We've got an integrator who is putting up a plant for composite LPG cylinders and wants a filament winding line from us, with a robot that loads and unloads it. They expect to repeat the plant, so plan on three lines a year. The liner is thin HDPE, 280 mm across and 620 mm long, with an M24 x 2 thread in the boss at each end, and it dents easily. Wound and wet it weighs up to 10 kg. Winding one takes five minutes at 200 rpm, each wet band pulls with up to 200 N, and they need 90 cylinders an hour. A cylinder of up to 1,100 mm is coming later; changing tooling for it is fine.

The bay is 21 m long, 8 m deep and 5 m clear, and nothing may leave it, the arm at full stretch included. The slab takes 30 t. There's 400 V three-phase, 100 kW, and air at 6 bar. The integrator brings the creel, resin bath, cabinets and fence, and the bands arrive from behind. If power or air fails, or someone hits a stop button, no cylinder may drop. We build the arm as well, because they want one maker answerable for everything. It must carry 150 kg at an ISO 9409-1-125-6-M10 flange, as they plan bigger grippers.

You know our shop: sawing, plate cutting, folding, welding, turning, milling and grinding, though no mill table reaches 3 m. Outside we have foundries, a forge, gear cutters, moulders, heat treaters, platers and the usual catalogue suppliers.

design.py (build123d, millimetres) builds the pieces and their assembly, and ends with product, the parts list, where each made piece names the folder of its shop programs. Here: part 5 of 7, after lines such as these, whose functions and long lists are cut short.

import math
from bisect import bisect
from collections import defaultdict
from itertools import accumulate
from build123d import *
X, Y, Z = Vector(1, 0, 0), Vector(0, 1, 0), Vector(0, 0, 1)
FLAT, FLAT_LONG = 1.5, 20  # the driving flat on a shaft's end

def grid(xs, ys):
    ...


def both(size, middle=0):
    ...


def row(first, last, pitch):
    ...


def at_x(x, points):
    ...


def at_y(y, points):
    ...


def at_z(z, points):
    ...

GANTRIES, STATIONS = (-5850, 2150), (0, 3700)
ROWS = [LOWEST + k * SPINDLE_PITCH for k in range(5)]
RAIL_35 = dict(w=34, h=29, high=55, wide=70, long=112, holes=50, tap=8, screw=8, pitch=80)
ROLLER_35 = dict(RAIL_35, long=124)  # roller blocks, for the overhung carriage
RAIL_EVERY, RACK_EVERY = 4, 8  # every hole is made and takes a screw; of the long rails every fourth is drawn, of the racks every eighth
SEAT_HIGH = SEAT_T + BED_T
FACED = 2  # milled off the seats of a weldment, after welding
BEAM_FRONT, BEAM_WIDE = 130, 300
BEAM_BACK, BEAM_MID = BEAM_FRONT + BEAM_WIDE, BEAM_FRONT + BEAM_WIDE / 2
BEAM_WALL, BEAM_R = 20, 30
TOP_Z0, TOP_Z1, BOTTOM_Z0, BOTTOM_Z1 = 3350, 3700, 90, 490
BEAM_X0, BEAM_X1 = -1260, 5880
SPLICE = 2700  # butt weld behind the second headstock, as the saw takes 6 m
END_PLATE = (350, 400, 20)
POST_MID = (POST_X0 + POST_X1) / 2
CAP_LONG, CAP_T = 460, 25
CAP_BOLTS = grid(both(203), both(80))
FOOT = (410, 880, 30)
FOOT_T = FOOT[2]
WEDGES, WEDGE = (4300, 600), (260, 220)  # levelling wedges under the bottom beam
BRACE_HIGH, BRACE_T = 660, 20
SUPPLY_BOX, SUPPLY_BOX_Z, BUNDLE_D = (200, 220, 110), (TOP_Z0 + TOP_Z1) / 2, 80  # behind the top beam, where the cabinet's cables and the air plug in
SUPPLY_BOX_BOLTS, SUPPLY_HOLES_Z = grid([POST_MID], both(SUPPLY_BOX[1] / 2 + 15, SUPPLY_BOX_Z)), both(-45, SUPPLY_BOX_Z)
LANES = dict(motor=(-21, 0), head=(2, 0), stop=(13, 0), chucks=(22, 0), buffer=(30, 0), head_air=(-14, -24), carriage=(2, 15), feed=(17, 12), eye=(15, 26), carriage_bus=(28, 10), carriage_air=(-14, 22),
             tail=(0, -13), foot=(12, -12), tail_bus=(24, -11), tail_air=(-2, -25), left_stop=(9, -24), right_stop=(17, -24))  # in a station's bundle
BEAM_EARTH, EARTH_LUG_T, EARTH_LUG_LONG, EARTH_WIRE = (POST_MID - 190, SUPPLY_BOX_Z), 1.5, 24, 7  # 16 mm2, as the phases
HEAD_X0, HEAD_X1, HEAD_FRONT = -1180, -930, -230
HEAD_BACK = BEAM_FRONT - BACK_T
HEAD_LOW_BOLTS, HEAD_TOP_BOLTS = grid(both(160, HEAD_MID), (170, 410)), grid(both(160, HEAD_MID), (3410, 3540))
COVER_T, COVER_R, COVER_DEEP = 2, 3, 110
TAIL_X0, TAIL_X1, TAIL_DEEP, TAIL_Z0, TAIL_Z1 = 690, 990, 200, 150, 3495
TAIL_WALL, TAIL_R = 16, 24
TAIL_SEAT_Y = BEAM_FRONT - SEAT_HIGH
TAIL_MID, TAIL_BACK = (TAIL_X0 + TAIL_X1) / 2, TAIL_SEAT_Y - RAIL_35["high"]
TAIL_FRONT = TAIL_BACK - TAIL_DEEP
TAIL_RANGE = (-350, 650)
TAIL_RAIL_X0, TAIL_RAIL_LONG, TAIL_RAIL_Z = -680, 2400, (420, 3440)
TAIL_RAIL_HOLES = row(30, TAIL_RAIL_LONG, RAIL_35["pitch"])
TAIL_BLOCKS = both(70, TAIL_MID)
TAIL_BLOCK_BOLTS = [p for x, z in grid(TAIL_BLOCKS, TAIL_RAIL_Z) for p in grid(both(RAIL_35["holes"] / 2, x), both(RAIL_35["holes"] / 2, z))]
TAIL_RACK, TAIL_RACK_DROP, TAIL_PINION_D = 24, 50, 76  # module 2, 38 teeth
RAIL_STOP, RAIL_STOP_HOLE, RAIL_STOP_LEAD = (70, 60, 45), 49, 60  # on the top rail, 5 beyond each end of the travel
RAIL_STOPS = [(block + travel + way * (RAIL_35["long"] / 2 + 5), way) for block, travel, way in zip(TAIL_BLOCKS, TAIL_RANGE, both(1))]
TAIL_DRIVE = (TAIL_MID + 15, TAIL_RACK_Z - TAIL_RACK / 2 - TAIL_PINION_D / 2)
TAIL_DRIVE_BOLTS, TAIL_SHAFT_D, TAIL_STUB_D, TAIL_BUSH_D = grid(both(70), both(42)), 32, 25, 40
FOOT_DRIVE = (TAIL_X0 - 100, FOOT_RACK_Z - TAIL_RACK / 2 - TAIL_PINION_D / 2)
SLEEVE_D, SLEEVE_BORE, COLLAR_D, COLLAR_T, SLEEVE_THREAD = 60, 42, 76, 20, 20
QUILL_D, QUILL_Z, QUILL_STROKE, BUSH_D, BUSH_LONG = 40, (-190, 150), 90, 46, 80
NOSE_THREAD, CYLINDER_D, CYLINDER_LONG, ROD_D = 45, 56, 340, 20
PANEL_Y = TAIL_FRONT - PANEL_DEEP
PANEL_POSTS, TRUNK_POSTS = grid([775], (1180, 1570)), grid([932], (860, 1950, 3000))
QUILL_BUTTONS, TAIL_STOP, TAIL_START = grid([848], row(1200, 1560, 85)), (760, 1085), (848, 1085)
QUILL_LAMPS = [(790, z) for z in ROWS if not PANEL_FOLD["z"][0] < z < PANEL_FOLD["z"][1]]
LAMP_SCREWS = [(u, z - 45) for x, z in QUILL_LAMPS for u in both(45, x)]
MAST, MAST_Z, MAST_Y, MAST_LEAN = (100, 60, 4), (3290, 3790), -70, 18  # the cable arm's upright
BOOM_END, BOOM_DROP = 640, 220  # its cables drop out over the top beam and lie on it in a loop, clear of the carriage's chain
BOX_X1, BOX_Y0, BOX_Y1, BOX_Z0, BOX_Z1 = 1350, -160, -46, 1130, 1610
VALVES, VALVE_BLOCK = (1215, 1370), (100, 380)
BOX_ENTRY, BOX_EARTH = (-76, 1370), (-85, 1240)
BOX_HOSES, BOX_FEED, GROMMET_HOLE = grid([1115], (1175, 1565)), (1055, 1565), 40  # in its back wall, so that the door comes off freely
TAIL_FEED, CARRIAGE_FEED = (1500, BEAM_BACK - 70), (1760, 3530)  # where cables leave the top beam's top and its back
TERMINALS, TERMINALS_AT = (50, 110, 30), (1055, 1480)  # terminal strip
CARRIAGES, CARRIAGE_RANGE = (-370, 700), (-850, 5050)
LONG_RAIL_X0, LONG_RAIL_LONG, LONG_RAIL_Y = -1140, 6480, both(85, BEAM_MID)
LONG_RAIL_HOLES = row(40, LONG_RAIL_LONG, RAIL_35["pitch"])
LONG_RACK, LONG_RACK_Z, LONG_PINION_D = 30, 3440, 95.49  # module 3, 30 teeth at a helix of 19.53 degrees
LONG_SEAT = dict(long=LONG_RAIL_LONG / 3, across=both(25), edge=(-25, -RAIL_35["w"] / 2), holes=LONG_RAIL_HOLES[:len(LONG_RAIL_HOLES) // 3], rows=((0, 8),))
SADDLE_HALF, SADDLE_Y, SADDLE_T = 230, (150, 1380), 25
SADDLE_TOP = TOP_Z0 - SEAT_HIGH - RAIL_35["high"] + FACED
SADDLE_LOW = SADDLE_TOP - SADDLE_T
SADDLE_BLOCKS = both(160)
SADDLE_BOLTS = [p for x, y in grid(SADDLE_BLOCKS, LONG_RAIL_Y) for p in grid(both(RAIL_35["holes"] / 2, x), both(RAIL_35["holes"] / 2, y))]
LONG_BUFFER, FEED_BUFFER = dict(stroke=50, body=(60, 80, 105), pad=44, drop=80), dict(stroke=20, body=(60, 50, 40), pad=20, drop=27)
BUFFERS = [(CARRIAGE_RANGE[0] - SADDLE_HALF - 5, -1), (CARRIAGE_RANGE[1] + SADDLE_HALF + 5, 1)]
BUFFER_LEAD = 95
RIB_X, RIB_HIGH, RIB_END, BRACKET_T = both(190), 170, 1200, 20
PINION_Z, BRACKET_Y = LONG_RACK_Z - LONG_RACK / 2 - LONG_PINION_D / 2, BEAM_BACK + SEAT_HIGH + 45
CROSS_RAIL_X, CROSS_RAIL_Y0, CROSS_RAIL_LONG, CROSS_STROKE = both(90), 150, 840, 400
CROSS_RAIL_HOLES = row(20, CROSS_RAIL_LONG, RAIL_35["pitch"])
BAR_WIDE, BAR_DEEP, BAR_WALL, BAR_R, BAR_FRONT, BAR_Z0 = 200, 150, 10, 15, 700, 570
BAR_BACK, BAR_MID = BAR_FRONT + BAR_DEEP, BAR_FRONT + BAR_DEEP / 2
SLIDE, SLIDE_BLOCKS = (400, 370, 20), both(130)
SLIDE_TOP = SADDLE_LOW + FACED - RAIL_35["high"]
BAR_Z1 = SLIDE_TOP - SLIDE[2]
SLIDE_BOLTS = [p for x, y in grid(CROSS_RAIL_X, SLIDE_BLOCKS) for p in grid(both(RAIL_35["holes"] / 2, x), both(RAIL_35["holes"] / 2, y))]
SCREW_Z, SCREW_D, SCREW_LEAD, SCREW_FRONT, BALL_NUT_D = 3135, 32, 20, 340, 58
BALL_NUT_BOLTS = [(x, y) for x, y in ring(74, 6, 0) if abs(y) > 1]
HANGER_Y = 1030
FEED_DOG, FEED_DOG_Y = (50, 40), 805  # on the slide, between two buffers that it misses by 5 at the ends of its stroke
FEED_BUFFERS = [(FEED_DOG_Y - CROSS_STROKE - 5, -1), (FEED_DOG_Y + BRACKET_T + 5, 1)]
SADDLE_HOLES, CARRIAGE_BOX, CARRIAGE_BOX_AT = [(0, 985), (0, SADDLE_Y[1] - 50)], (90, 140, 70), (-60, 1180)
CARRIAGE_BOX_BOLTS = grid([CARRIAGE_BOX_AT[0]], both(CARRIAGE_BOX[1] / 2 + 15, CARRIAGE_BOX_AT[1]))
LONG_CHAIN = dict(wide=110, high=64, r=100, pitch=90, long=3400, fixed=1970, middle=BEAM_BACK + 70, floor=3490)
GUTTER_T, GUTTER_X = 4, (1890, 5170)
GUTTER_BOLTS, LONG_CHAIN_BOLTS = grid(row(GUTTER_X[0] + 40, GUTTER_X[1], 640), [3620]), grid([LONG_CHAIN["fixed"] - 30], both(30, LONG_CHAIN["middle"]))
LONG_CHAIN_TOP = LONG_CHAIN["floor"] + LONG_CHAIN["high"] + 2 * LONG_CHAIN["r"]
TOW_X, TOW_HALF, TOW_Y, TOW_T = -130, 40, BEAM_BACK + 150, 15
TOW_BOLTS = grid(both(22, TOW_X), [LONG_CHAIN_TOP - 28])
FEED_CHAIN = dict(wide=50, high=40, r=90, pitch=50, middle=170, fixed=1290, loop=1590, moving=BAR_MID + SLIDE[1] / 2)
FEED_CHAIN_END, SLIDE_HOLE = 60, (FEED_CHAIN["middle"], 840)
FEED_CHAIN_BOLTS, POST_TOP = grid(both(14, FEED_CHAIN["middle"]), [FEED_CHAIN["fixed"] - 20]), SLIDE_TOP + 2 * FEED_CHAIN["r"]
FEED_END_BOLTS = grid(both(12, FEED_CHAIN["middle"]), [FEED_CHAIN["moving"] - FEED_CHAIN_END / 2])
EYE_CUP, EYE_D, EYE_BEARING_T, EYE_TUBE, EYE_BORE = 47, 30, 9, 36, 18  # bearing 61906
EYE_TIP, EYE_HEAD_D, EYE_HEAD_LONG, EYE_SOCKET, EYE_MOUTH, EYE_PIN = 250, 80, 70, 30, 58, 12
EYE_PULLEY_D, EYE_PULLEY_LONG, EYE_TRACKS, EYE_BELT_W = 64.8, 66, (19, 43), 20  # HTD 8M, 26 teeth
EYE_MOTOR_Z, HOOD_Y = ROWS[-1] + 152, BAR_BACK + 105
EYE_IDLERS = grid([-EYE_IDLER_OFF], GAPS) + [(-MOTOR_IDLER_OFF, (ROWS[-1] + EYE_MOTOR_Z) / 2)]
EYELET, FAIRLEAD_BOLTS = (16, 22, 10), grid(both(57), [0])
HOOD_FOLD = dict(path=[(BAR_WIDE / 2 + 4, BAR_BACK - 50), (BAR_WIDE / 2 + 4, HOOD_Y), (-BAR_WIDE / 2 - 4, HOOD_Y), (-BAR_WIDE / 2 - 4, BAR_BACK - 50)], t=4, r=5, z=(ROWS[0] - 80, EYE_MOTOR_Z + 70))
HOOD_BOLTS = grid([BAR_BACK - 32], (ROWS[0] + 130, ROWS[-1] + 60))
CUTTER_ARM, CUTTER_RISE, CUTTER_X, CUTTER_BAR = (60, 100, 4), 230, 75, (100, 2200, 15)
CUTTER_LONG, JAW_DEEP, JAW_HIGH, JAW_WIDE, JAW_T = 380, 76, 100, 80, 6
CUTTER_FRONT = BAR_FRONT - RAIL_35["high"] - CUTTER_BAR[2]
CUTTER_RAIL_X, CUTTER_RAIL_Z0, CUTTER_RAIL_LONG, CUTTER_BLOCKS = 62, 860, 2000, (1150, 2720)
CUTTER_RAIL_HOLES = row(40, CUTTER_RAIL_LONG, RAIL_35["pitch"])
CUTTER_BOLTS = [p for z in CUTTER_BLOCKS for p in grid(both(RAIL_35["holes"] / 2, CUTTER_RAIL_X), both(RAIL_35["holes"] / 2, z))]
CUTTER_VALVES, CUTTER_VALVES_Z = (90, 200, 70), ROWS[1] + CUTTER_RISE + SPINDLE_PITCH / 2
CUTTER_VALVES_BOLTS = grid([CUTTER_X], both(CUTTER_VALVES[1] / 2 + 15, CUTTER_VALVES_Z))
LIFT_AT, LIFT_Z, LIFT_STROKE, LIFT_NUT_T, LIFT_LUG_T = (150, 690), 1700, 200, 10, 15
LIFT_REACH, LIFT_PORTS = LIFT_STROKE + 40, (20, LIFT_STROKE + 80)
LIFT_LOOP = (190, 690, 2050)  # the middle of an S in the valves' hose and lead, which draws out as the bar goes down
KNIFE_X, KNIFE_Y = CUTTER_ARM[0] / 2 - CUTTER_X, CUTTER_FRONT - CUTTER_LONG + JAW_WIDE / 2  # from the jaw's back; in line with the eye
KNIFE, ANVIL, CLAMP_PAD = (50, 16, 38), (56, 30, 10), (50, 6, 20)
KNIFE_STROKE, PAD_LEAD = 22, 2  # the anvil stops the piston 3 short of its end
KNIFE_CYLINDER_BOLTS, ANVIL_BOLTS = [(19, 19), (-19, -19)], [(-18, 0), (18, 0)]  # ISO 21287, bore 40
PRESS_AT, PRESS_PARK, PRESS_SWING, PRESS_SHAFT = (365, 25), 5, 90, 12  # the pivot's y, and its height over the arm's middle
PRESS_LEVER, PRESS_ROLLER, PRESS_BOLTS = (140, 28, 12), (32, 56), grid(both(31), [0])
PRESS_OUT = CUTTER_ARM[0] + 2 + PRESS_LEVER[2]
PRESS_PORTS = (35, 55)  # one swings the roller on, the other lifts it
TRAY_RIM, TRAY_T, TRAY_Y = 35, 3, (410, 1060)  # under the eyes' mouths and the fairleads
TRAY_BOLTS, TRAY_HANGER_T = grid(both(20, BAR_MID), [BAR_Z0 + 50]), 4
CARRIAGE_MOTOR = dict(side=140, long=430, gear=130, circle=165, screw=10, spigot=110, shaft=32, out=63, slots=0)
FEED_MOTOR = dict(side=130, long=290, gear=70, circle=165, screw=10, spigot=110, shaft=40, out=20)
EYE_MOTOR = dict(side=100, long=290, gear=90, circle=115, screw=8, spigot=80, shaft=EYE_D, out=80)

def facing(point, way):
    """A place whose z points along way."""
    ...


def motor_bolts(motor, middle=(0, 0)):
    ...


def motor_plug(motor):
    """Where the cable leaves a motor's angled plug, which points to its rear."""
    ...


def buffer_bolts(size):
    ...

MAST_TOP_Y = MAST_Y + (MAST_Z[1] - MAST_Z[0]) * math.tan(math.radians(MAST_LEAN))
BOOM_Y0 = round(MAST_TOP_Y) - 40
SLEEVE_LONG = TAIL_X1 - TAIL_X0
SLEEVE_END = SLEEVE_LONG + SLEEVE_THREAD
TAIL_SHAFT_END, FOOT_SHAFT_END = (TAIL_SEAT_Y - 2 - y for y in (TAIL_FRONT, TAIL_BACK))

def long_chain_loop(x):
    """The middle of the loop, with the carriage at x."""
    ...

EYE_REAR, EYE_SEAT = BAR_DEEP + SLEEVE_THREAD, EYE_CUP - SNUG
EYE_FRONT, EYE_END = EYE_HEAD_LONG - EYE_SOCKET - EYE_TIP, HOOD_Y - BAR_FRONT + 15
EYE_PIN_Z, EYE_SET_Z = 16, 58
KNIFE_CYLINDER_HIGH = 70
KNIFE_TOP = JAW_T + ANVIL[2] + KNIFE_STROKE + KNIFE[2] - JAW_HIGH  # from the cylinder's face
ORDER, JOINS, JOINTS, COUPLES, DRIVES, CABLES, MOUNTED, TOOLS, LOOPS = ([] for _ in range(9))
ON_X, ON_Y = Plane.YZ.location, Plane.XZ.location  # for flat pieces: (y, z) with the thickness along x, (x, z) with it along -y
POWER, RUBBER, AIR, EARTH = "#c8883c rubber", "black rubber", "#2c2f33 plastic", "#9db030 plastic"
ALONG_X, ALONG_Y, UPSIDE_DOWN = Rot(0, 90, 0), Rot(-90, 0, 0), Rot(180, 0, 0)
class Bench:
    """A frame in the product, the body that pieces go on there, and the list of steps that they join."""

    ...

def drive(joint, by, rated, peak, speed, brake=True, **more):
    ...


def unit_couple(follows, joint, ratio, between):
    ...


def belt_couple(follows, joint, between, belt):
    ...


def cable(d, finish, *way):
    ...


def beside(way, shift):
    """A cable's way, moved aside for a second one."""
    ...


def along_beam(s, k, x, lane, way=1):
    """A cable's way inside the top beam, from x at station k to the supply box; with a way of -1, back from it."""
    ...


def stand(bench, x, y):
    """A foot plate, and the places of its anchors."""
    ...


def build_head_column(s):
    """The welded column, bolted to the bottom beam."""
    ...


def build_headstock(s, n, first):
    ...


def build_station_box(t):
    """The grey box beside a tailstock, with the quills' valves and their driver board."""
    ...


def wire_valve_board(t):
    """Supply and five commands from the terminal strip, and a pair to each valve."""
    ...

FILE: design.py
def lay_tailstock_cables(s, station, t, motor, foot_motor):
    """s stands still, and t is the tailstock."""
    (x, z), mast = BOX_FEED, TAIL_X1 + MAST[0] / 2
    boom, lean, lying = MAST_Z[1] + MAST[1] / 2, Z.rotate(Axis.X, -MAST_LEAN), TOP_Z1 + 13
    strip, manifold = BOX_Y1 - COVER_T - TERMINALS[2], VALVES[0] - VALVE_BLOCK[0] / 2
    feed = [s.lead((*TAIL_FEED, TOP_Z1 - 30), Z), s.lead((*TAIL_FEED, TOP_Z1 + 10), Z), s.lead((TAIL_FEED[0] + 200, TAIL_FEED[1], lying), X), s.lead((TAIL_FEED[0] + 270, (TAIL_FEED[1] + BOOM_DROP) / 2, lying), -Y),
            s.lead((TAIL_FEED[0] + 200, BOOM_DROP, lying), -X), t.lead((mast + 90, BOOM_DROP, lying), -X), t.lead((mast, BOOM_DROP, MAST_Z[1] - 6), Z), t.lead((mast, BOOM_DROP, MAST_Z[1] + 6), Z),
            t.lead((mast, MAST_TOP_Y + 60, boom + 8), -Y), t.lead((mast, MAST_TOP_Y, MAST_Z[1]), -lean), t.lead((mast, MAST_Y, MAST_Z[0]), -lean), t.lead((x, -75, 3000), -Z), t.lead((x, -60, 1790), -Z),
            t.lead((x, 0, z + 55), -Z), t.lead((x, BOX_Y1 + 5, z), -Y), t.lead((x, BOX_Y1 - 10, z), -Y)]
    entry = [t.lead((TERMINALS_AT[0], strip, TERMINALS_AT[1] - 30), (0, -1, -1)), t.lead((TAIL_X1 + 10, *BOX_ENTRY), -X), t.lead((TAIL_X1 - TAIL_WALL - 10, *BOX_ENTRY), -X)]
    past = [t.lead((TAIL_X1 + 28, -120, z - 70), -Z), t.lead((TAIL_X1 + 34, -100, BOX_ENTRY[1] + 40), -Z), *entry[1:]]  # the motors' cables only pass through the box
    to_head = [t.lead((880, -70, 1500), Z), t.lead((800, -60, 2950), Z), t.lead((800, TAIL_FRONT + TAIL_WALL, 3060), -Y), t.lead((800, TAIL_FRONT - 20, 3060), -Y), t.lead((820, -225, 3010), (0.5, -1, 0)), motor.lead((0, -200, -112), Y)]
    to_foot = [t.lead((900, -70, 1150), -Z), t.lead((800, -60, TAIL_Z0 + 100), -Z), t.lead((780, -60, TAIL_Z0 - 10), -Z), t.lead((680, -60, 55), -X), foot_motor.lead((0, -200, -112), Y)]
    for d, finish, lane, shift, onward in ((12, RUBBER, "tail_bus", (6, -6, -6), [t.lead((x + 6, strip - 30, z - 25), -Z), t.lead((TERMINALS_AT[0], strip, TERMINALS_AT[1] + 30), (0, 1, -1))]),
                                           (10, AIR, "tail_air", (6, 6, 6), [t.lead((x + 60, -135, z - 20), X), t.lead((manifold, -135, z - 35), X)]),
                                           (10, RUBBER, "tail", (-6, -6, 6), beside(past, (0, -6, 8)) + to_head), (10, RUBBER, "foot", (-6, 6, -6), beside(past, (0, 6, -8)) + to_foot)):
        cable(d, finish, *along_beam(s, station, TAIL_FEED[0] + 200, lane, -1), *beside(feed, shift), *onward)
    for u, z in QUILL_BUTTONS + [TAIL_STOP, TAIL_START]:
        way, side = Z * math.copysign(1, z - 1400), math.copysign(1, u - 800)
        run = [t.lead((805, PANEL_Y + 22, 1400 + 22 * way.Z), way), t.lead((805, PANEL_Y + 18, z - 25 * way.Z), way)] if abs(z - 1400) > 50 else []
        cable(4, RUBBER, *entry, t.lead((800, TAIL_FRONT + TAIL_WALL, 1400), -Y), t.lead((800, TAIL_FRONT - 3, 1400), -Y), *run, t.lead((u - 15 * side, PANEL_Y + 10, z), X * side))
    for u, z in QUILL_LAMPS:
        way = Z * math.copysign(1, z - BOX_ENTRY[1])
        cable(4, RUBBER, *entry, t.lead((900, -75, BOX_ENTRY[1] + 60 * way.Z), way), t.lead((u, -60, z - 50 * way.Z), way), t.lead((u, TAIL_FRONT + 25, z), -Y), t.lead((u, TAIL_FRONT + 14, z), -Y))
    wire_valve_board(t)
    for k, z in enumerate(ROWS):  # each cylinder's two hoses, and the lead of its reed switches
        (u, v), valve = BOX_HOSES[z > BOX_Z1], VALVES[1] + (k - 2) * VALVE_BLOCK[1] / 5
        for side, port, d, finish in ((-1, 20, 8, AIR), (1, 240, 8, AIR), (0, 130, 4, RUBBER)):
            x, level = u + 7 * side, v + 8 * (k % 3 - 1)
            run = [t.lead((x, -60 - 9 * k, z - 200), -Z), t.lead((x, -45, ROWS[2]), -Z)] * (k > 2) + [t.lead((x, -60, z - 60), Z)] * (k == 0)
            end = t.lead((manifold, -100 + 12 * side, valve), X) if side else t.lead((TERMINALS_AT[0] + 15, strip, TERMINALS_AT[1] + 8 * (k - 2)), Y)
            cable(d, finish, t.lead((TAIL_X0 + SLEEVE_END + port, 0, z - (55 if side else CYLINDER_D / 2 - 1)), -Z), *run, t.lead((x, -10, level + math.copysign(35, z - v)), Z * (v - z)),
                  t.lead((x, BOX_Y1 + 5, level), -Y), t.lead((x, BOX_Y1 - 10, level), -Y), t.lead((x, -105, level + math.copysign(20, VALVES[1] - v)), Z * (VALVES[1] - v)), end)

def build_tailstock(s, n, beams):
    """beams: the bottom and the top one, behind this station."""
    body = s.joint(f"tailstock {n}", "slide", (TAIL_MID, TAIL_SEAT_Y, TAIL_RAIL_Z[0]), X, TAIL_RANGE)
    station, racks = (n - 1) % len(STATIONS), []
    for z, tube in zip(TAIL_RAIL_Z, beams):
        s.bedded("Tail seat", "Tail bed", Pos(TAIL_RAIL_X0, BEAM_FRONT, z) * ON_Y, [tube])
        s.rail("Tailstock rail", RAIL_35, Pos(TAIL_RAIL_X0, TAIL_SEAT_Y, z) * ON_Y, TAIL_RAIL_HOLES[2::RAIL_EVERY], 45, "Tailstock block", [x - TAIL_RAIL_X0 for x in TAIL_BLOCKS], body)
        racks.insert(0, s.fit("Tailstock rack", Pos(TAIL_RAIL_X0, TAIL_SEAT_Y, z - TAIL_RACK_DROP) * ON_Y, -Y))
        s.screws(6, 45, at_y(TAIL_SEAT_Y - TAIL_RACK + 7, [(TAIL_RAIL_X0 + x, z - TAIL_RACK_DROP) for x in TAIL_RAIL_HOLES[2::RACK_EVERY]]), -Y)
    for (end, way), rail_end, lane in zip(RAIL_STOPS, (TAIL_RAIL_X0, TAIL_RAIL_X0 + TAIL_RAIL_LONG), ("left_stop", "right_stop")):
        x, z = end + way * RAIL_STOP_LEAD, TAIL_RAIL_Z[1]
        u = s.at(Pos(end, TAIL_SEAT_Y, z) * ON_Y * Rot(0, 0, 90 - 90 * way))
        u.fit("Rail stop", way=X, travel=abs(rail_end - end) + 10)
        u.screws(8, 70, [(RAIL_STOP_HOLE, 0, RAIL_STOP[2])], Z)
        cable(5, RUBBER, s.lead((x, TAIL_SEAT_Y - 25, z + RAIL_STOP[1] / 2), Z), s.lead((x, BEAM_FRONT - 5, z + RAIL_STOP_LEAD), Y), s.lead((x, BEAM_FRONT + BEAM_WALL + 5, z + RAIL_STOP_LEAD), Y), *along_beam(s, station, x + 120, lane))
    t = s.at(body=body)
    g = t.aside()
    column = g.fit("Tail column")
    g.fit("Tail cap", Pos(TAIL_MID, TAIL_FRONT + TAIL_DEEP / 2, TAIL_Z1), weld=[column])
    g.fit("Foot bracket", Pos(0, TAIL_BACK + BRACKET_T, 0) * ON_Y, Y, weld=[column])
    mast = g.fit("Cable mast", Pos(TAIL_X1 + MAST[0] / 2, MAST_Y, MAST_Z[0]) * Rot(-MAST_LEAN, 0, 0), X, weld=[column])
    g.fit("Cable boom", Pos(TAIL_X1 + MAST[0] / 2, BOOM_Y0, MAST_Z[1] + MAST[1] / 2) * ALONG_Y, weld=[mast])
    seats, motors = [], []
    for word, (x, z), y, end, rack in (("Tail", TAIL_DRIVE, TAIL_FRONT, TAIL_SHAFT_END, racks[0]), ("Foot", FOOT_DRIVE, TAIL_BACK, FOOT_SHAFT_END, racks[1])):
        m = g.at(Pos(x, y, z) * Rot(-90, 0, 180))
        pinion_body = m.joint(f"{word.lower()} pinion {n}", "hinge")
        seats.append(m)
        motors.append(m.step([m.add("Tail gearmotor"), m.add(f"{word} gear shaft", body=pinion_body)], -Z, end + 10))
        m.screws(8, 25, at_z(-12, TAIL_DRIVE_BOLTS), -Z)
        if y == TAIL_FRONT:
            m.fit("Pinion bush", Pos(0, 0, TAIL_DEEP - TAIL_WALL), Z, 80, press=[column])
        pinion = m.fit("Tailstock pinion", Pos(0, 0, end - 22), Z, 30, pinion_body, press=[motors[-1][1]])
        unit_couple(pinion_body, body, round(-360 / math.pi / TAIL_PINION_D, 4), [pinion, rack])
    for z in ROWS:
        q = g.at(Pos(TAIL_X0, 0, z) * ALONG_X)
        sleeve = q.fit("Quill sleeve", Location(), -Z, SLEEVE_END + 10)
        q.fit("Lock nut", Pos(0, 0, SLEEVE_LONG), Z, 30)
        q.fit("Quill bush", Pos(0, 0, -COLLAR_T), -Z, BUSH_LONG + 10, press=[sleeve])
    t.bring(g, "tailstock", -Y, 900)
    t.screws(8, 30, at_y(TAIL_BACK - TAIL_WALL, TAIL_BLOCK_BOLTS), -Y, TAIL_DEEP + 20)
    drive(body, motors[0], 6000, 9000, 33)
    for z, letter in zip(ROWS, "abcde"):
        q = t.at(Pos(TAIL_X0, 0, z) * ALONG_X)
        quill_body = q.joint(f"quill {n}{letter}", "slide", span=(0, QUILL_STROKE))
        g = q.aside(body=quill_body)
        by = g.step([g.add("Quill cylinder", Pos(0, 0, SLEEVE_END), body), g.add("Quill rod", Pos(0, 0, SLEEVE_END))], Z, 60)
        quill = g.fit("Quill", Location(), -Z, 40)
        point = g.joint(f"centre {n}{letter}", "hinge", (0, 0, QUILL_Z[0] - 25))
        centre = g.step([g.add("Centre body", Pos(0, 0, QUILL_Z[0])), g.add("Centre point", Pos(0, 0, QUILL_Z[0]), point)], -Z, 60)
        JOINS.append([centre[0], quill, "press"])
        q.bring(g, "quill", Z, 620)
        drive(quill_body, by, 1178, 1178, 100, False)  # 50 mm piston at 6 bar
    t.each("Quill lamp", at_y(TAIL_FRONT, QUILL_LAMPS), -Y, 20)
    t.screws(10, 16, at_y(TAIL_FRONT, LAMP_SCREWS), -Y)
    t.each("Short standoff", at_y(TAIL_FRONT, PANEL_POSTS + TRUNK_POSTS), -Y, 20)
    g = t.aside()
    g.fit("Button panel")
    for piece, points in (("Quill button", QUILL_BUTTONS), ("Stop button", [TAIL_STOP]), ("Start button", [TAIL_START])):
        g.each(piece, at_y(PANEL_Y, points), -Y, 20)
    g.step([g.add("Contact block", facing(p, -Y)) for p in at_y(PANEL_Y, QUILL_BUTTONS + [TAIL_STOP, TAIL_START])], Y, 60)
    t.bring(g, "button panel", -Y, 60)
    t.fit("Tail duct", Location(), -Y)
    t.screws(8, 16, at_y(PANEL_Y, PANEL_POSTS + TRUNK_POSTS), -Y)
    build_station_box(t)
    lay_tailstock_cables(s, station, t, *seats)


def build_eye(b, z, body):
    e = b.at(Pos(0, BAR_FRONT, z) * ALONG_Y)
    e.joint(body, "hinge", span=(-180, 180) if z == ROWS[-1] else None)
    housing = e.fit("Eye housing", Location(), -Z, EYE_REAR + 10)
    e.fit("Lock nut", Pos(0, 0, BAR_DEEP), Z, 30)
    rings = [e.step([e.add("Eye bearing outer", Pos(0, 0, at)), e.add("Eye bearing inner", Pos(0, 0, at), body)], way, 15) for at, way in ((-COLLAR_T, -Z), (EYE_REAR - EYE_BEARING_T, Z))]
    e = e.at(body=body)
    shaft = e.fit("Eye shaft", Location(), -Z, EYE_END + 30)
    JOINS.extend(j for outer, inner in rings for j in ([outer, housing, "press"], [inner, shaft, "press"]))
    for at, way in ((EYE_FRONT, -Z), (EYE_END - EYELET[2], Z)):
        e.fit("Eyelet", Pos(0, 0, at), way, 15, glue=[shaft])
    head = e.fit("Eye head", Pos(0, 0, -EYE_TIP), -Z, 40)
    e.fit("Guide pin", Pos(2 - EYE_HEAD_D / 2, 0, EYE_PIN_Z - EYE_TIP) * ALONG_X, -X, 90, glue=[head])
    e.each("Set screw M8x10", [(0, EYE_TUBE / 2 - 0.02 + 10, EYE_SET_Z - EYE_TIP)], Y, 15)
    pulley = e.fit("Eye pulley", Pos(0, 0, EYE_REAR), Z, EYE_END - EYE_REAR + 5)
    e.each("Set screw M6x8", [(0, EYE_D / 2 + 8, EYE_REAR + 9)], Y, 12)
    return pulley


def build_cutter(b, z, body):
    k = b.at(Pos(0, KNIFE_Y, z + CUTTER_RISE + JAW_HIGH / 2))
    k.joint(body, "slide", axis=-Z, span=(0, KNIFE_STROKE))
    by = k.step([k.add("Knife cylinder"), k.add("Knife rod", body=body)], Z, 40)
    k.screws(5, 75, at_z(KNIFE_CYLINDER_HIGH, KNIFE_CYLINDER_BOLTS), Z)
    knife = k.add("Knife", Pos(0, KNIFE[1] / 2, KNIFE_TOP - KNIFE[2]) * ON_Y, body)
    k.steps.append({"put": [knife], "path": [k.way(-Z * 14), k.way(-Y * 60)]})
    k.fit("Clamp pad", Pos(0, (KNIFE[1] + CLAMP_PAD[1]) / 2, KNIFE_TOP - KNIFE[2] - PAD_LEAD), Y, body=body, glue=[knife])
    k.fit("Anvil", Pos(0, 0, JAW_T - JAW_HIGH), -Y)
    k.screws(6, 16, at_z(-JAW_HIGH, ANVIL_BOLTS), -Z)
    drive(body, by, 754, 754, 200, False)  # 40 mm piston at 6 bar
    arm = z + CUTTER_RISE
    way = Z * math.copysign(1, arm - CUTTER_VALVES_Z)
    for side, port in zip(both(3), (12, KNIFE_CYLINDER_HIGH - 12)):
        x, y = CUTTER_X + 65 + side, CUTTER_FRONT - 15 - 8 * ROWS.index(z)
        cable(6, AIR, b.lead((CUTTER_X + CUTTER_VALVES[0] / 2, y, CUTTER_VALVES_Z + 40 * way.Z + 4 * side), X), b.lead((x, y, CUTTER_VALVES_Z + 110 * way.Z), way), b.lead((x, y, arm + 60 - 45 * way.Z), way),
              b.lead((CUTTER_X + 25 + side, y - 110, arm + 60), -Y), k.lead((CUTTER_X + side, 50, port), -Y), k.lead((40, 0, port), -X))


def build_press_roller(b, z, body):
    m = b.at(Plane((CUTTER_X + CUTTER_ARM[0] / 2, PRESS_AT[0], z + CUTTER_RISE + PRESS_AT[1]), x_dir=Y, z_dir=-X).location)
    m.joint(body, "hinge", span=(0, PRESS_SWING))
    parked = Rot(0, 0, -PRESS_PARK)
    by = m.step([m.add("Press drive"), m.add("Press shaft", parked, body)], -Z, PRESS_OUT + 5)
    m.screws(6, 16, at_z(-8, PRESS_BOLTS), -Z)
    lever = m.at(parked * Pos(0, 0, PRESS_OUT - PRESS_LEVER[2]), body)
    lever.fit("Press lever", travel=20)
    lever.each("Set screw M6x8", [(FLAT - PRESS_SHAFT / 2 - 8, 0, PRESS_LEVER[2] / 2)], -X, 12)
    lever.each("Press roller", [(PRESS_LEVER[0], 0, PRESS_LEVER[2])], Z, 15)
    drive(body, by, 5, 5, 180, False)  # 35 N on the band
    way, y = Z * math.copysign(1, z + CUTTER_RISE - CUTTER_VALVES_Z), CUTTER_FRONT - 15 - 9 * ROWS.index(z)
    for side, port in zip(both(4), PRESS_PORTS):
        x = CUTTER_X + 85 + side
        cable(6, AIR, b.lead((CUTTER_X + CUTTER_VALVES[0] / 2, y, CUTTER_VALVES_Z + (10 - side) * way.Z), X), b.lead((x, y, CUTTER_VALVES_Z + 90 * way.Z), way), b.lead((x, y, z + CUTTER_RISE - 30 * way.Z), way), m.lead((25, 0, -port), -X))


def build_cut_unit(b, n):
    """On the eye bar; returns the bench of its sliding bar."""
    body = b.joint(f"cutter lift {n}", "slide", (CUTTER_RAIL_X, BAR_FRONT, ROWS[2]), -Z, (0, LIFT_STROKE))
    b.rail("Cutter rail", RAIL_35, Plane((CUTTER_RAIL_X, BAR_FRONT, CUTTER_RAIL_Z0), x_dir=Z, z_dir=-Y).location, CUTTER_RAIL_HOLES[::RAIL_EVERY], 30, "Cutter block", [z - CUTTER_RAIL_Z0 for z in CUTTER_BLOCKS], body)
    c = b.at(Pos(*LIFT_AT, LIFT_Z) * UPSIDE_DOWN)
    by = c.step([c.add("Lift cylinder"), c.add("Lift rod", body=body)], Z, LIFT_REACH + 50)
    b.fit("Cylinder nut", Pos(*LIFT_AT, LIFT_Z + LIFT_NUT_T), Z, LIFT_REACH + 40)
    drive(body, by, 1178, 1178, 200, False)  # 50 mm piston at 6 bar, under 60 kg
    g = b.aside(body=body)
    plate = g.fit("Cutter bar", Pos(0, CUTTER_FRONT + CUTTER_BAR[2], 0) * ON_Y)
    g.fit("Lift lug", Pos(0, 0, LIFT_Z + LIFT_REACH), X, weld=[plate])
    for z in ROWS:
        arm = g.fit("Cutter arm", Pos(CUTTER_X, CUTTER_FRONT, z + CUTTER_RISE) * ON_Y, -Y, weld=[plate])
        g.fit("Cutter jaw", Pos(-KNIFE_X, KNIFE_Y, z + CUTTER_RISE) * ON_Y, -X, weld=[arm])
    for z, letter in zip(ROWS, "abcde"):
        build_cutter(g, z, f"knife {n}{letter}")
        build_press_roller(g, z, f"roller {n}{letter}")
    boxed(g, "Cutter valves", Pos(CUTTER_X, CUTTER_FRONT, CUTTER_VALVES_Z) * ON_Y, at_y(CUTTER_FRONT - 6, CUTTER_VALVES_BOLTS), -Y)
    b.bring(g, "cut unit", X, 260, Z * 45)
    u = b.at(body=body)
    u.screws(8, 25, at_y(CUTTER_FRONT, CUTTER_BOLTS), -Y)
    u.fit("Nut M16", Pos(*LIFT_AT, LIFT_Z + LIFT_REACH + LIFT_LUG_T), travel=30)
    for side, port in zip(both(4), LIFT_PORTS):
        cable(6, AIR, u.lead((CUTTER_X + side, CUTTER_FRONT - 50, CUTTER_VALVES_Z - CUTTER_VALVES[1] / 2), -Z), u.lead((200, CUTTER_FRONT - 50, CUTTER_VALVES_Z - 180 + side), X), c.lead((110, 40, port), -Y), c.lead((45, 0, port), -X))
    reeds = sum(LIFT_PORTS) / 2
    cable(4, RUBBER, u.lead((CUTTER_X + 12, CUTTER_FRONT - 50, CUTTER_VALVES_Z - CUTTER_VALVES[1] / 2), -Z), u.lead((200, CUTTER_FRONT - 50, CUTTER_VALVES_Z - 168), X), c.lead((110, 40, reeds), -Y), c.lead((CYLINDER_D / 2 - 1, 0, reeds), -X))
    return u


def lay_carriage_cables(frame, c, b, lift, x, plugs):
    """frame stands still; c is the carriage, at x, b its cross slide and lift the cutters' bar."""
    frame.fit("Chain gutter", ON_X, Y, 20)
    frame.screws(8, 16, at_y(BEAM_BACK + GUTTER_T, GUTTER_BOLTS), Y)
    chain = frame.add("Left carriage chain" if x == CARRIAGES[0] else "Right carriage chain", Pos(0, LONG_CHAIN["middle"], 0) * ON_Y)
    frame.steps.append({"put": [chain, c.add("Carriage chain end")], "in_place": "threaded"})
    frame.screws(6, 12, at_z(LONG_CHAIN["floor"] + 8, LONG_CHAIN_BOLTS), Z)
    c.screws(8, 30, at_y(TOW_Y + TOW_T, TOW_BOLTS), Y)
    c.steps.append({"put": [c.add("Feed chain", Pos(FEED_CHAIN["middle"], 0, 0) * ON_X), b.add("Feed chain end", Pos(0, 0, SLIDE_TOP))], "in_place": "threaded"})
    c.screws(6, 16, at_z(POST_TOP + 6, FEED_CHAIN_BOLTS), Z)
    b.screws(6, 16, at_z(SLIDE_TOP + 6, FEED_END_BOLTS), Z)

    def from_supply(lane, side):
        (u, v), y, loop = CARRIAGE_FEED, LONG_CHAIN["middle"] + side, long_chain_loop(x)
        u, v, low, top = u + LANES[lane][0] - 8, v + LANES[lane][1] - 17, LONG_CHAIN["floor"] + LONG_CHAIN["high"] / 2, LONG_CHAIN_TOP - LONG_CHAIN["high"] / 2
        return [*along_beam(frame, 0, u + 150, lane, -1), frame.lead((u, BEAM_BACK - BEAM_WALL - 5, v), Y), frame.lead((u, BEAM_BACK + 5, v), Y), frame.lead((GUTTER_X[0], y, low), X), frame.lead((loop, y, low), X),
                frame.lead((loop + LONG_CHAIN["r"], y, (low + top) / 2), Z), frame.lead((loop, y, top), -X), c.lead((TOW_X - TOW_HALF, y, top), -X), c.lead((TOW_X - 150 + side, 660, top - 40), (0, 1, -0.5))]

    def to_slide(side):
        u, loop, low, top = FEED_CHAIN["middle"] + side, FEED_CHAIN["loop"], SLIDE_TOP + FEED_CHAIN["high"] / 2, POST_TOP + FEED_CHAIN["high"] / 2
        return [c.lead((u, FEED_CHAIN["fixed"] - 40, top), Y), c.lead((u, loop, top), Y), c.lead((u, loop + FEED_CHAIN["r"], (low + top) / 2), -Z), c.lead((u, loop, low), -Y), b.lead((u, FEED_CHAIN["moving"] - FEED_CHAIN_END, low), -Y),
                b.lead((SLIDE_HOLE[0] + 0.8 * side, SLIDE_HOLE[1], SLIDE_TOP - 5), -Z), b.lead((SLIDE_HOLE[0] + 0.8 * side, SLIDE_HOLE[1], BAR_Z1 - 100), -Z)]

    (near, far), (u, v), valves = SADDLE_HOLES, CARRIAGE_BOX_AT, (CUTTER_X + 25, CUTTER_FRONT - 50, CUTTER_VALVES_Z + CUTTER_VALVES[1] / 2)
    box = SADDLE_TOP + CARRIAGE_BOX[2] / 2
    slack = lift.at(Pos(LIFT_LOOP))
    to_valves = [b.at(Pos(LIFT_LOOP)).lead((0, 150, 300), -Z), slack.lead((0, 75, -75), -Y), slack.lead((0, 0, 0), Z), slack.lead((0, -60, 60), -Y), slack.lead((0, -120, 0), -Z), lift.lead(valves, -Z)]
    cable(16, POWER, *from_supply("carriage", 30), c.lead((-60, 1060, 3520), (1, 0, -0.3)), plugs[0])
    cable(12, POWER, *from_supply("feed", 13), c.lead((*far, SADDLE_TOP + 90), -Z), c.lead((*far, SADDLE_LOW - 15), -Z), c.lead((50, far[1] + 90, SCREW_Z + 50), -Z), plugs[1])
    cable(12, POWER, *from_supply("eye", -2), c.lead((0, 1000, 3570), (1, 1, -0.5)), *to_slide(0), b.lead((150, 1000, EYE_MOTOR_Z), Y), b.lead((110, 1330, EYE_MOTOR_Z), -X), plugs[2])
    cable(8, RUBBER, *from_supply("carriage_bus", -15), c.lead((u - 10, v, SADDLE_TOP + CARRIAGE_BOX[2]), -Z))
    cable(10, AIR, *from_supply("carriage_air", -27), c.lead((0, 1030, 3590), (1, 1, -0.5)), *to_slide(-12), *to_valves)
    cable(6, RUBBER, c.lead((u + CARRIAGE_BOX[0] / 2, v - 20, box), X), *to_slide(11), *beside(to_valves, (9, 0, 0)))
    for end, way in FEED_BUFFERS:
        side, z = 5 * way, SADDLE_LOW - 12
        start = [c.lead((FEED_BUFFER["body"][1] / 2, end + way * 70, z), X), c.lead((45 - side, end + way * 70 + 40, z), Y), c.lead((45 - side, near[1] - 40, z), Y)]
        cable(5, RUBBER, *start, c.lead((side, near[1], SADDLE_LOW), Z), c.lead((side, near[1], SADDLE_TOP), Z), c.lead((u + 28 + side, v - CARRIAGE_BOX[1] / 2, box), Y))


def build_carriage(frame, n, x, beams):
    body = frame.joint(f"carriage {n}", "slide", (x, BEAM_MID, TOP_Z0), X, [v - x for v in CARRIAGE_RANGE])
    for start in row(LONG_RAIL_X0, LONG_RAIL_X0 + LONG_RAIL_LONG - 1, LONG_SEAT["long"]):
        tubes = beams[start > SPLICE:1 + (start + LONG_SEAT["long"] > SPLICE)]
        for y in LONG_RAIL_Y:
            frame.bedded("Carriage seat", "Carriage bed", Pos(start, y, TOP_Z0) * UPSIDE_DOWN, tubes)
        frame.bedded("Rack seat", "Carriage bed", Pos(start, BEAM_BACK, LONG_RACK_Z) * ALONG_Y, tubes)
    for y in LONG_RAIL_Y:
        frame.rail("Carriage rail", ROLLER_35, Pos(LONG_RAIL_X0, y, TOP_Z0 - SEAT_HIGH) * UPSIDE_DOWN, LONG_RAIL_HOLES[::RAIL_EVERY], 45, "Carriage block", [x + u - LONG_RAIL_X0 for u in SADDLE_BLOCKS], body)
    rack = frame.fit("Carriage rack", Pos(LONG_RAIL_X0, BEAM_BACK + SEAT_HIGH, LONG_RACK_Z) * ALONG_Y, Y)
    frame.screws(8, 50, at_y(BEAM_BACK + SEAT_HIGH + LONG_RACK - 9, [(LONG_RAIL_X0 + u, LONG_RACK_Z) for u in LONG_RAIL_HOLES[::RACK_EVERY]]), Y)
    for k, (end, way) in enumerate(BUFFERS):
        u = frame.at(Pos(end, BEAM_MID, TOP_Z0) * Rot(0, 0, 90 - 90 * way))
        u.fit("Buffer", way=-Z)
        u.screws(10, 120, at_z(-LONG_BUFFER["body"][2], buffer_bolts(LONG_BUFFER)), -Z)
        beam_way = along_beam(frame.at(Pos(STATIONS[k], 0, 0)), k, end + way * BUFFER_LEAD + 100 - STATIONS[k], "buffer")
        cable(6, RUBBER, u.lead((BUFFER_LEAD, 0, 0), Z), u.lead((BUFFER_LEAD, 0, BEAM_WALL + 10), Z), *beam_way)
    c = frame.at(Pos(x, 0, 0), body)
    feed = c.joint(f"cross feed {n}", "slide", (0, BAR_MID, SADDLE_LOW), -Y, (0, CROSS_STROKE))
    g = c.aside()
    saddle = g.fit("Saddle", Pos(0, 0, SADDLE_LOW))
    bracket = g.fit("Pinion bracket", Pos(0, BRACKET_Y + BRACKET_T, 0) * ON_Y, weld=[saddle])
    for u in RIB_X:
        g.fit("Saddle rib", Pos(u - BRACKET_T / 2, 0, SADDLE_TOP) * ON_X, Z, 220, weld=[saddle, bracket])
    g.fit("Feed hanger", Pos(0, HANGER_Y + BRACKET_T, 0) * ON_Y, -Z, weld=[saddle])
    for u in (-SADDLE_HALF, SADDLE_HALF - BRACKET_T):
        g.fit("Saddle beam", Pos(u, 0, SADDLE_LOW) * ON_X, -Z, weld=[saddle])
    g.fit("Tow arm", Pos(0, TOW_Y + TOW_T, 0) * ON_Y, weld=[saddle])
    g.fit("Chain post", weld=[saddle])
    for end, way in FEED_BUFFERS:
        u = g.at(Pos(0, end, SADDLE_LOW) * Rot(0, 0, 90 * way))
        u.fit("Feed buffer", way=-Z)
        u.screws(8, 50, at_z(-FEED_BUFFER["body"][2], buffer_bolts(FEED_BUFFER)), -Z)
    for u in CROSS_RAIL_X:
        g.rail("Cross rail", RAIL_35, Pos(u, CROSS_RAIL_Y0, SADDLE_LOW + FACED) * Rot(0, 0, 90) * UPSIDE_DOWN, CROSS_RAIL_HOLES, 30, "Cross block", [BAR_MID + v - CROSS_RAIL_Y0 for v in SLIDE_BLOCKS], feed)
    m = g.at(Pos(0, BRACKET_Y + BRACKET_T, PINION_Z) * ON_Y * Rot(0, 0, 90))
    motor = m.motor("Carriage motor", CARRIAGE_MOTOR, f"carriage pinion {n}")
    carriage_plug = m.lead(motor_plug(CARRIAGE_MOTOR), Z)
    m.motor_screws(CARRIAGE_MOTOR, 30)
    pinion = m.fit("Carriage pinion", Pos(0, 0, CARRIAGE_MOTOR["out"] - 28), Z, 40, f"carriage pinion {n}", press=[motor[1]])
    boxed(g, "Carriage box", Pos(*CARRIAGE_BOX_AT, SADDLE_TOP), at_z(SADDLE_TOP + 6, CARRIAGE_BOX_BOLTS), Z)
    c.bring(g, "saddle", -Z, 520)
    c.screws(8, 35, at_z(SADDLE_LOW, SADDLE_BOLTS), -Z)
    unit_couple(f"carriage pinion {n}", body, round(360 / math.pi / LONG_PINION_D, 4), [pinion, rack])
    drive(body, motor, 2840, 7100, 1200)  # 28 N m x 5 x 0.97 on a radius of 47.7
    b = c.at(body=feed)
    g = b.aside()
    bar = g.fit("Eye bar")
    slide = g.fit("Cross slide", Pos(0, BAR_MID, BAR_Z1), weld=[bar])
    g.fit("Feed dog", Pos(0, FEED_DOG_Y + BRACKET_T, SLIDE_TOP) * ON_Y, weld=[slide])
    g.fit("Lift bracket", Pos(0, 0, LIFT_Z), X, weld=[bar])
    names = [f"eye {n}{letter}" for letter in "abcde"]
    pulleys = [build_eye(g, z, name) for z, name in zip(ROWS, names)]
    lift = build_cut_unit(g, n)
    g.each("Eye idler", at_y(BAR_BACK, EYE_IDLERS), Y, 100)
    for k in range(4):
        belt = g.belt("Eye belt", Pos(0, BAR_FRONT + EYE_REAR + EYE_TRACKS[1 - k % 2], ROWS[k + 1]) * ALONG_Y * Rot(0, 0, 90))
        belt_couple(names[k], names[k + 1], [pulleys[k], pulleys[k + 1]], belt)
    belt = g.belt("Eye motor belt", Pos(0, BAR_FRONT + EYE_REAR + EYE_TRACKS[1], EYE_MOTOR_Z) * ALONG_Y * Rot(0, 0, 90))
    h = b.aside()
    h.fit("Eye hood")
    for z in ROWS:
        h.fit("Fairlead", Pos(0, HOOD_Y, z) * ALONG_Y, Y)
        h.screws(8, 16, at_y(HOOD_Y - HOOD_FOLD["t"], [(u, z + v) for u, v in FAIRLEAD_BOLTS]), -Y)
    m = h.at(Pos(0, HOOD_Y, EYE_MOTOR_Z) * ON_Y)
    motor = m.motor("Eye motor", EYE_MOTOR, f"eye motor {n}")
    m.motor_screws(EYE_MOTOR, 30)
    m.each("Nut M8", at_z(HOOD_FOLD["t"], motor_bolts(EYE_MOTOR)), Z, 20)
    eye_plug = m.lead(motor_plug(EYE_MOTOR), Z)
    p = m.at(Pos(0, 0, HOOD_Y - BAR_FRONT - EYE_REAR) * UPSIDE_DOWN, f"eye motor {n}")
    pulley = p.fit("Eye motor pulley", way=-Z, travel=140, press=[motor[1]])
    p.each("Set screw M6x8", [(0, EYE_D / 2 + 8, 9)], Y, 12)
    g.bring(h, "eye hood", Y, 160)
    for way in (X, -X):
        g.screws(8, 16, at_x(way.X * HOOD_FOLD["path"][0][0], HOOD_BOLTS), way)
    belt_couple(f"eye motor {n}", names[-1], [pulley, pulleys[-1]], belt)
    drive(names[-1], motor, 50, 120, 600)  # 5.3 N m x 10 x 0.95, for five eyes
    nut = g.fit("Ball nut", Pos(0, BAR_BACK, SCREW_Z) * ON_Y, Y, 70)
    g.screws(8, 25, at_y(BAR_BACK + 15, [(u, SCREW_Z + v) for u, v in BALL_NUT_BOLTS]), Y)
    b.bring(g, "eye bar", -Z, 250)
    for u, v in grid(both(1), both(1)):  # from the front between the saddle's beams, and from the sides under them
        b.screws(8, 30, at_z(BAR_Z1, [(across, BAR_MID + along) for across, along in SLIDE_BOLTS if across * u > 0 and along * v > 0]), -Z, 35 if v < 0 else 115)
        b.round_corners([-Y * 500, X * 600] if v < 0 else [X * 300 * u])
    g = b.aside()
    flat = Pos(0, 0, BAR_Z0 - TRAY_T) * Rot(-90, 0, 0) * Rot(0, 0, 180)
    tray = g.fit("Drip tray", flat)
    for y, way in ((TRAY_Y[0] - TRAY_T, -Y), (TRAY_Y[1], Y)):
        g.fit("Tray end", flat * Pos(0, 0, y), way, weld=[tray])
    for u in (-BAR_WIDE / 2 - TRAY_HANGER_T, BAR_WIDE / 2):
        g.fit("Tray hanger", Pos(u, 0, 0) * ON_X, weld=[tray])
    b.bring(g, "drip tray", Y, 700, -Z * (TRAY_RIM + 5))
    for way in (X, -X):
        b.screws(8, 16, at_x(way.X * (BAR_WIDE / 2 + TRAY_HANGER_T), TRAY_BOLTS), way)
    m = c.at(Pos(0, HANGER_Y + BRACKET_T, SCREW_Z) * ON_Y)
    screw = m.fit("Ball screw", Location(), -Z, 760, f"feed screw {n}")
    motor = m.motor("Feed motor", dict(FEED_MOTOR, out=70), f"feed screw {n}")
    m.motor_screws(FEED_MOTOR, 30)
    JOINS.append([screw, motor[1], "press"])
    unit_couple(f"feed screw {n}", feed, -360 / SCREW_LEAD, [screw, nut])
    drive(feed, motor, 2000, 5000, 500)  # 7.2 N m on a lead of 20
    lay_carriage_cables(frame, c, b, lift, x, (carriage_plug, m.lead(motor_plug(FEED_MOTOR), Z), eye_plug))


def build_gantry(n):
    frame = Bench(Pos(GANTRIES[n], 0, 0))
    stations = [frame.at(Pos(x, 0, 0)) for x in STATIONS]
    foot, anchors = stand(frame, POST_MID, BEAM_FRONT - 100 + FOOT[1] / 2)
    post = frame.fit("Post", Pos(POST_MID, BEAM_MID, FOOT_T), weld=[foot])
    frame.fit("Post shoe", Pos(POST_MID, BEAM_FRONT, FOOT_T) * ON_Y, -Y, weld=[post])
    MOUNTED.extend(frame.each("Anchor", anchors, Z, 40))
    frame.fit("Post cap", Pos(POST_MID, BEAM_MID, TOP_Z0 - CAP_T), weld=[post])
    left, bottom = post, []
    for piece, x in zip(("Bottom beam right", "Bottom beam left"), WEDGES):
        g = frame.aside()
        left = g.fit(piece, weld=[left])
        bottom.insert(0, left)
        g.fit("Levelling wedge", Pos(x, BEAM_MID, 0), -Z)
        frame.bring(g, "bottom beam", -X, 60)
    frame.fit("End plate", Pos(BEAM_X0 - END_PLATE[2], BEAM_MID, (BOTTOM_Z0 + BOTTOM_Z1) / 2) * ON_X, -X, weld=[left])
    frame.fit("Brace", Pos(HEAD_X1 - BRACE_T, BEAM_FRONT, BOTTOM_Z1) * ON_X, weld=[left])
    for s in stations:
        build_head_column(s)
    g = frame.aside()
    left = g.fit("Top beam left")
    right = g.fit("Top beam right", way=X, weld=[left])
    for x, way, half in ((BEAM_X0 - END_PLATE[2], -X, left), (BEAM_X1, X, right)):
        g.fit("End plate", Pos(x, BEAM_MID, (TOP_Z0 + TOP_Z1) / 2) * ON_X, way, weld=[half])
    frame.bring(g, "top beam", Z, 520)
    frame.screws(16, 45, at_z(TOP_Z0 - CAP_T, [(POST_MID + x, BEAM_MID + y) for x, y in CAP_BOLTS]), -Z)
    boxed(frame, "Supply box", Pos(POST_MID, BEAM_BACK, SUPPLY_BOX_Z) * ALONG_Y, at_y(BEAM_BACK + 6, SUPPLY_BOX_BOLTS), Y)
    frame.earth((BEAM_EARTH[0], BEAM_BACK, BEAM_EARTH[1]), Y, X, frame.lead((POST_MID - SUPPLY_BOX[0] / 2, BEAM_BACK + 20, SUPPLY_BOX_Z), X))
    for k, s in enumerate(stations):
        s.screws(20, 40, at_y(HEAD_BACK, HEAD_TOP_BOLTS), -Y)
        build_headstock(s, 2 * n + k + 1, k == 0)
        build_tailstock(s, 2 * n + k + 1, (bottom[k], (left, right)[k]))
    build_carriage(frame, n + 1, CARRIAGES[n], (left, right))
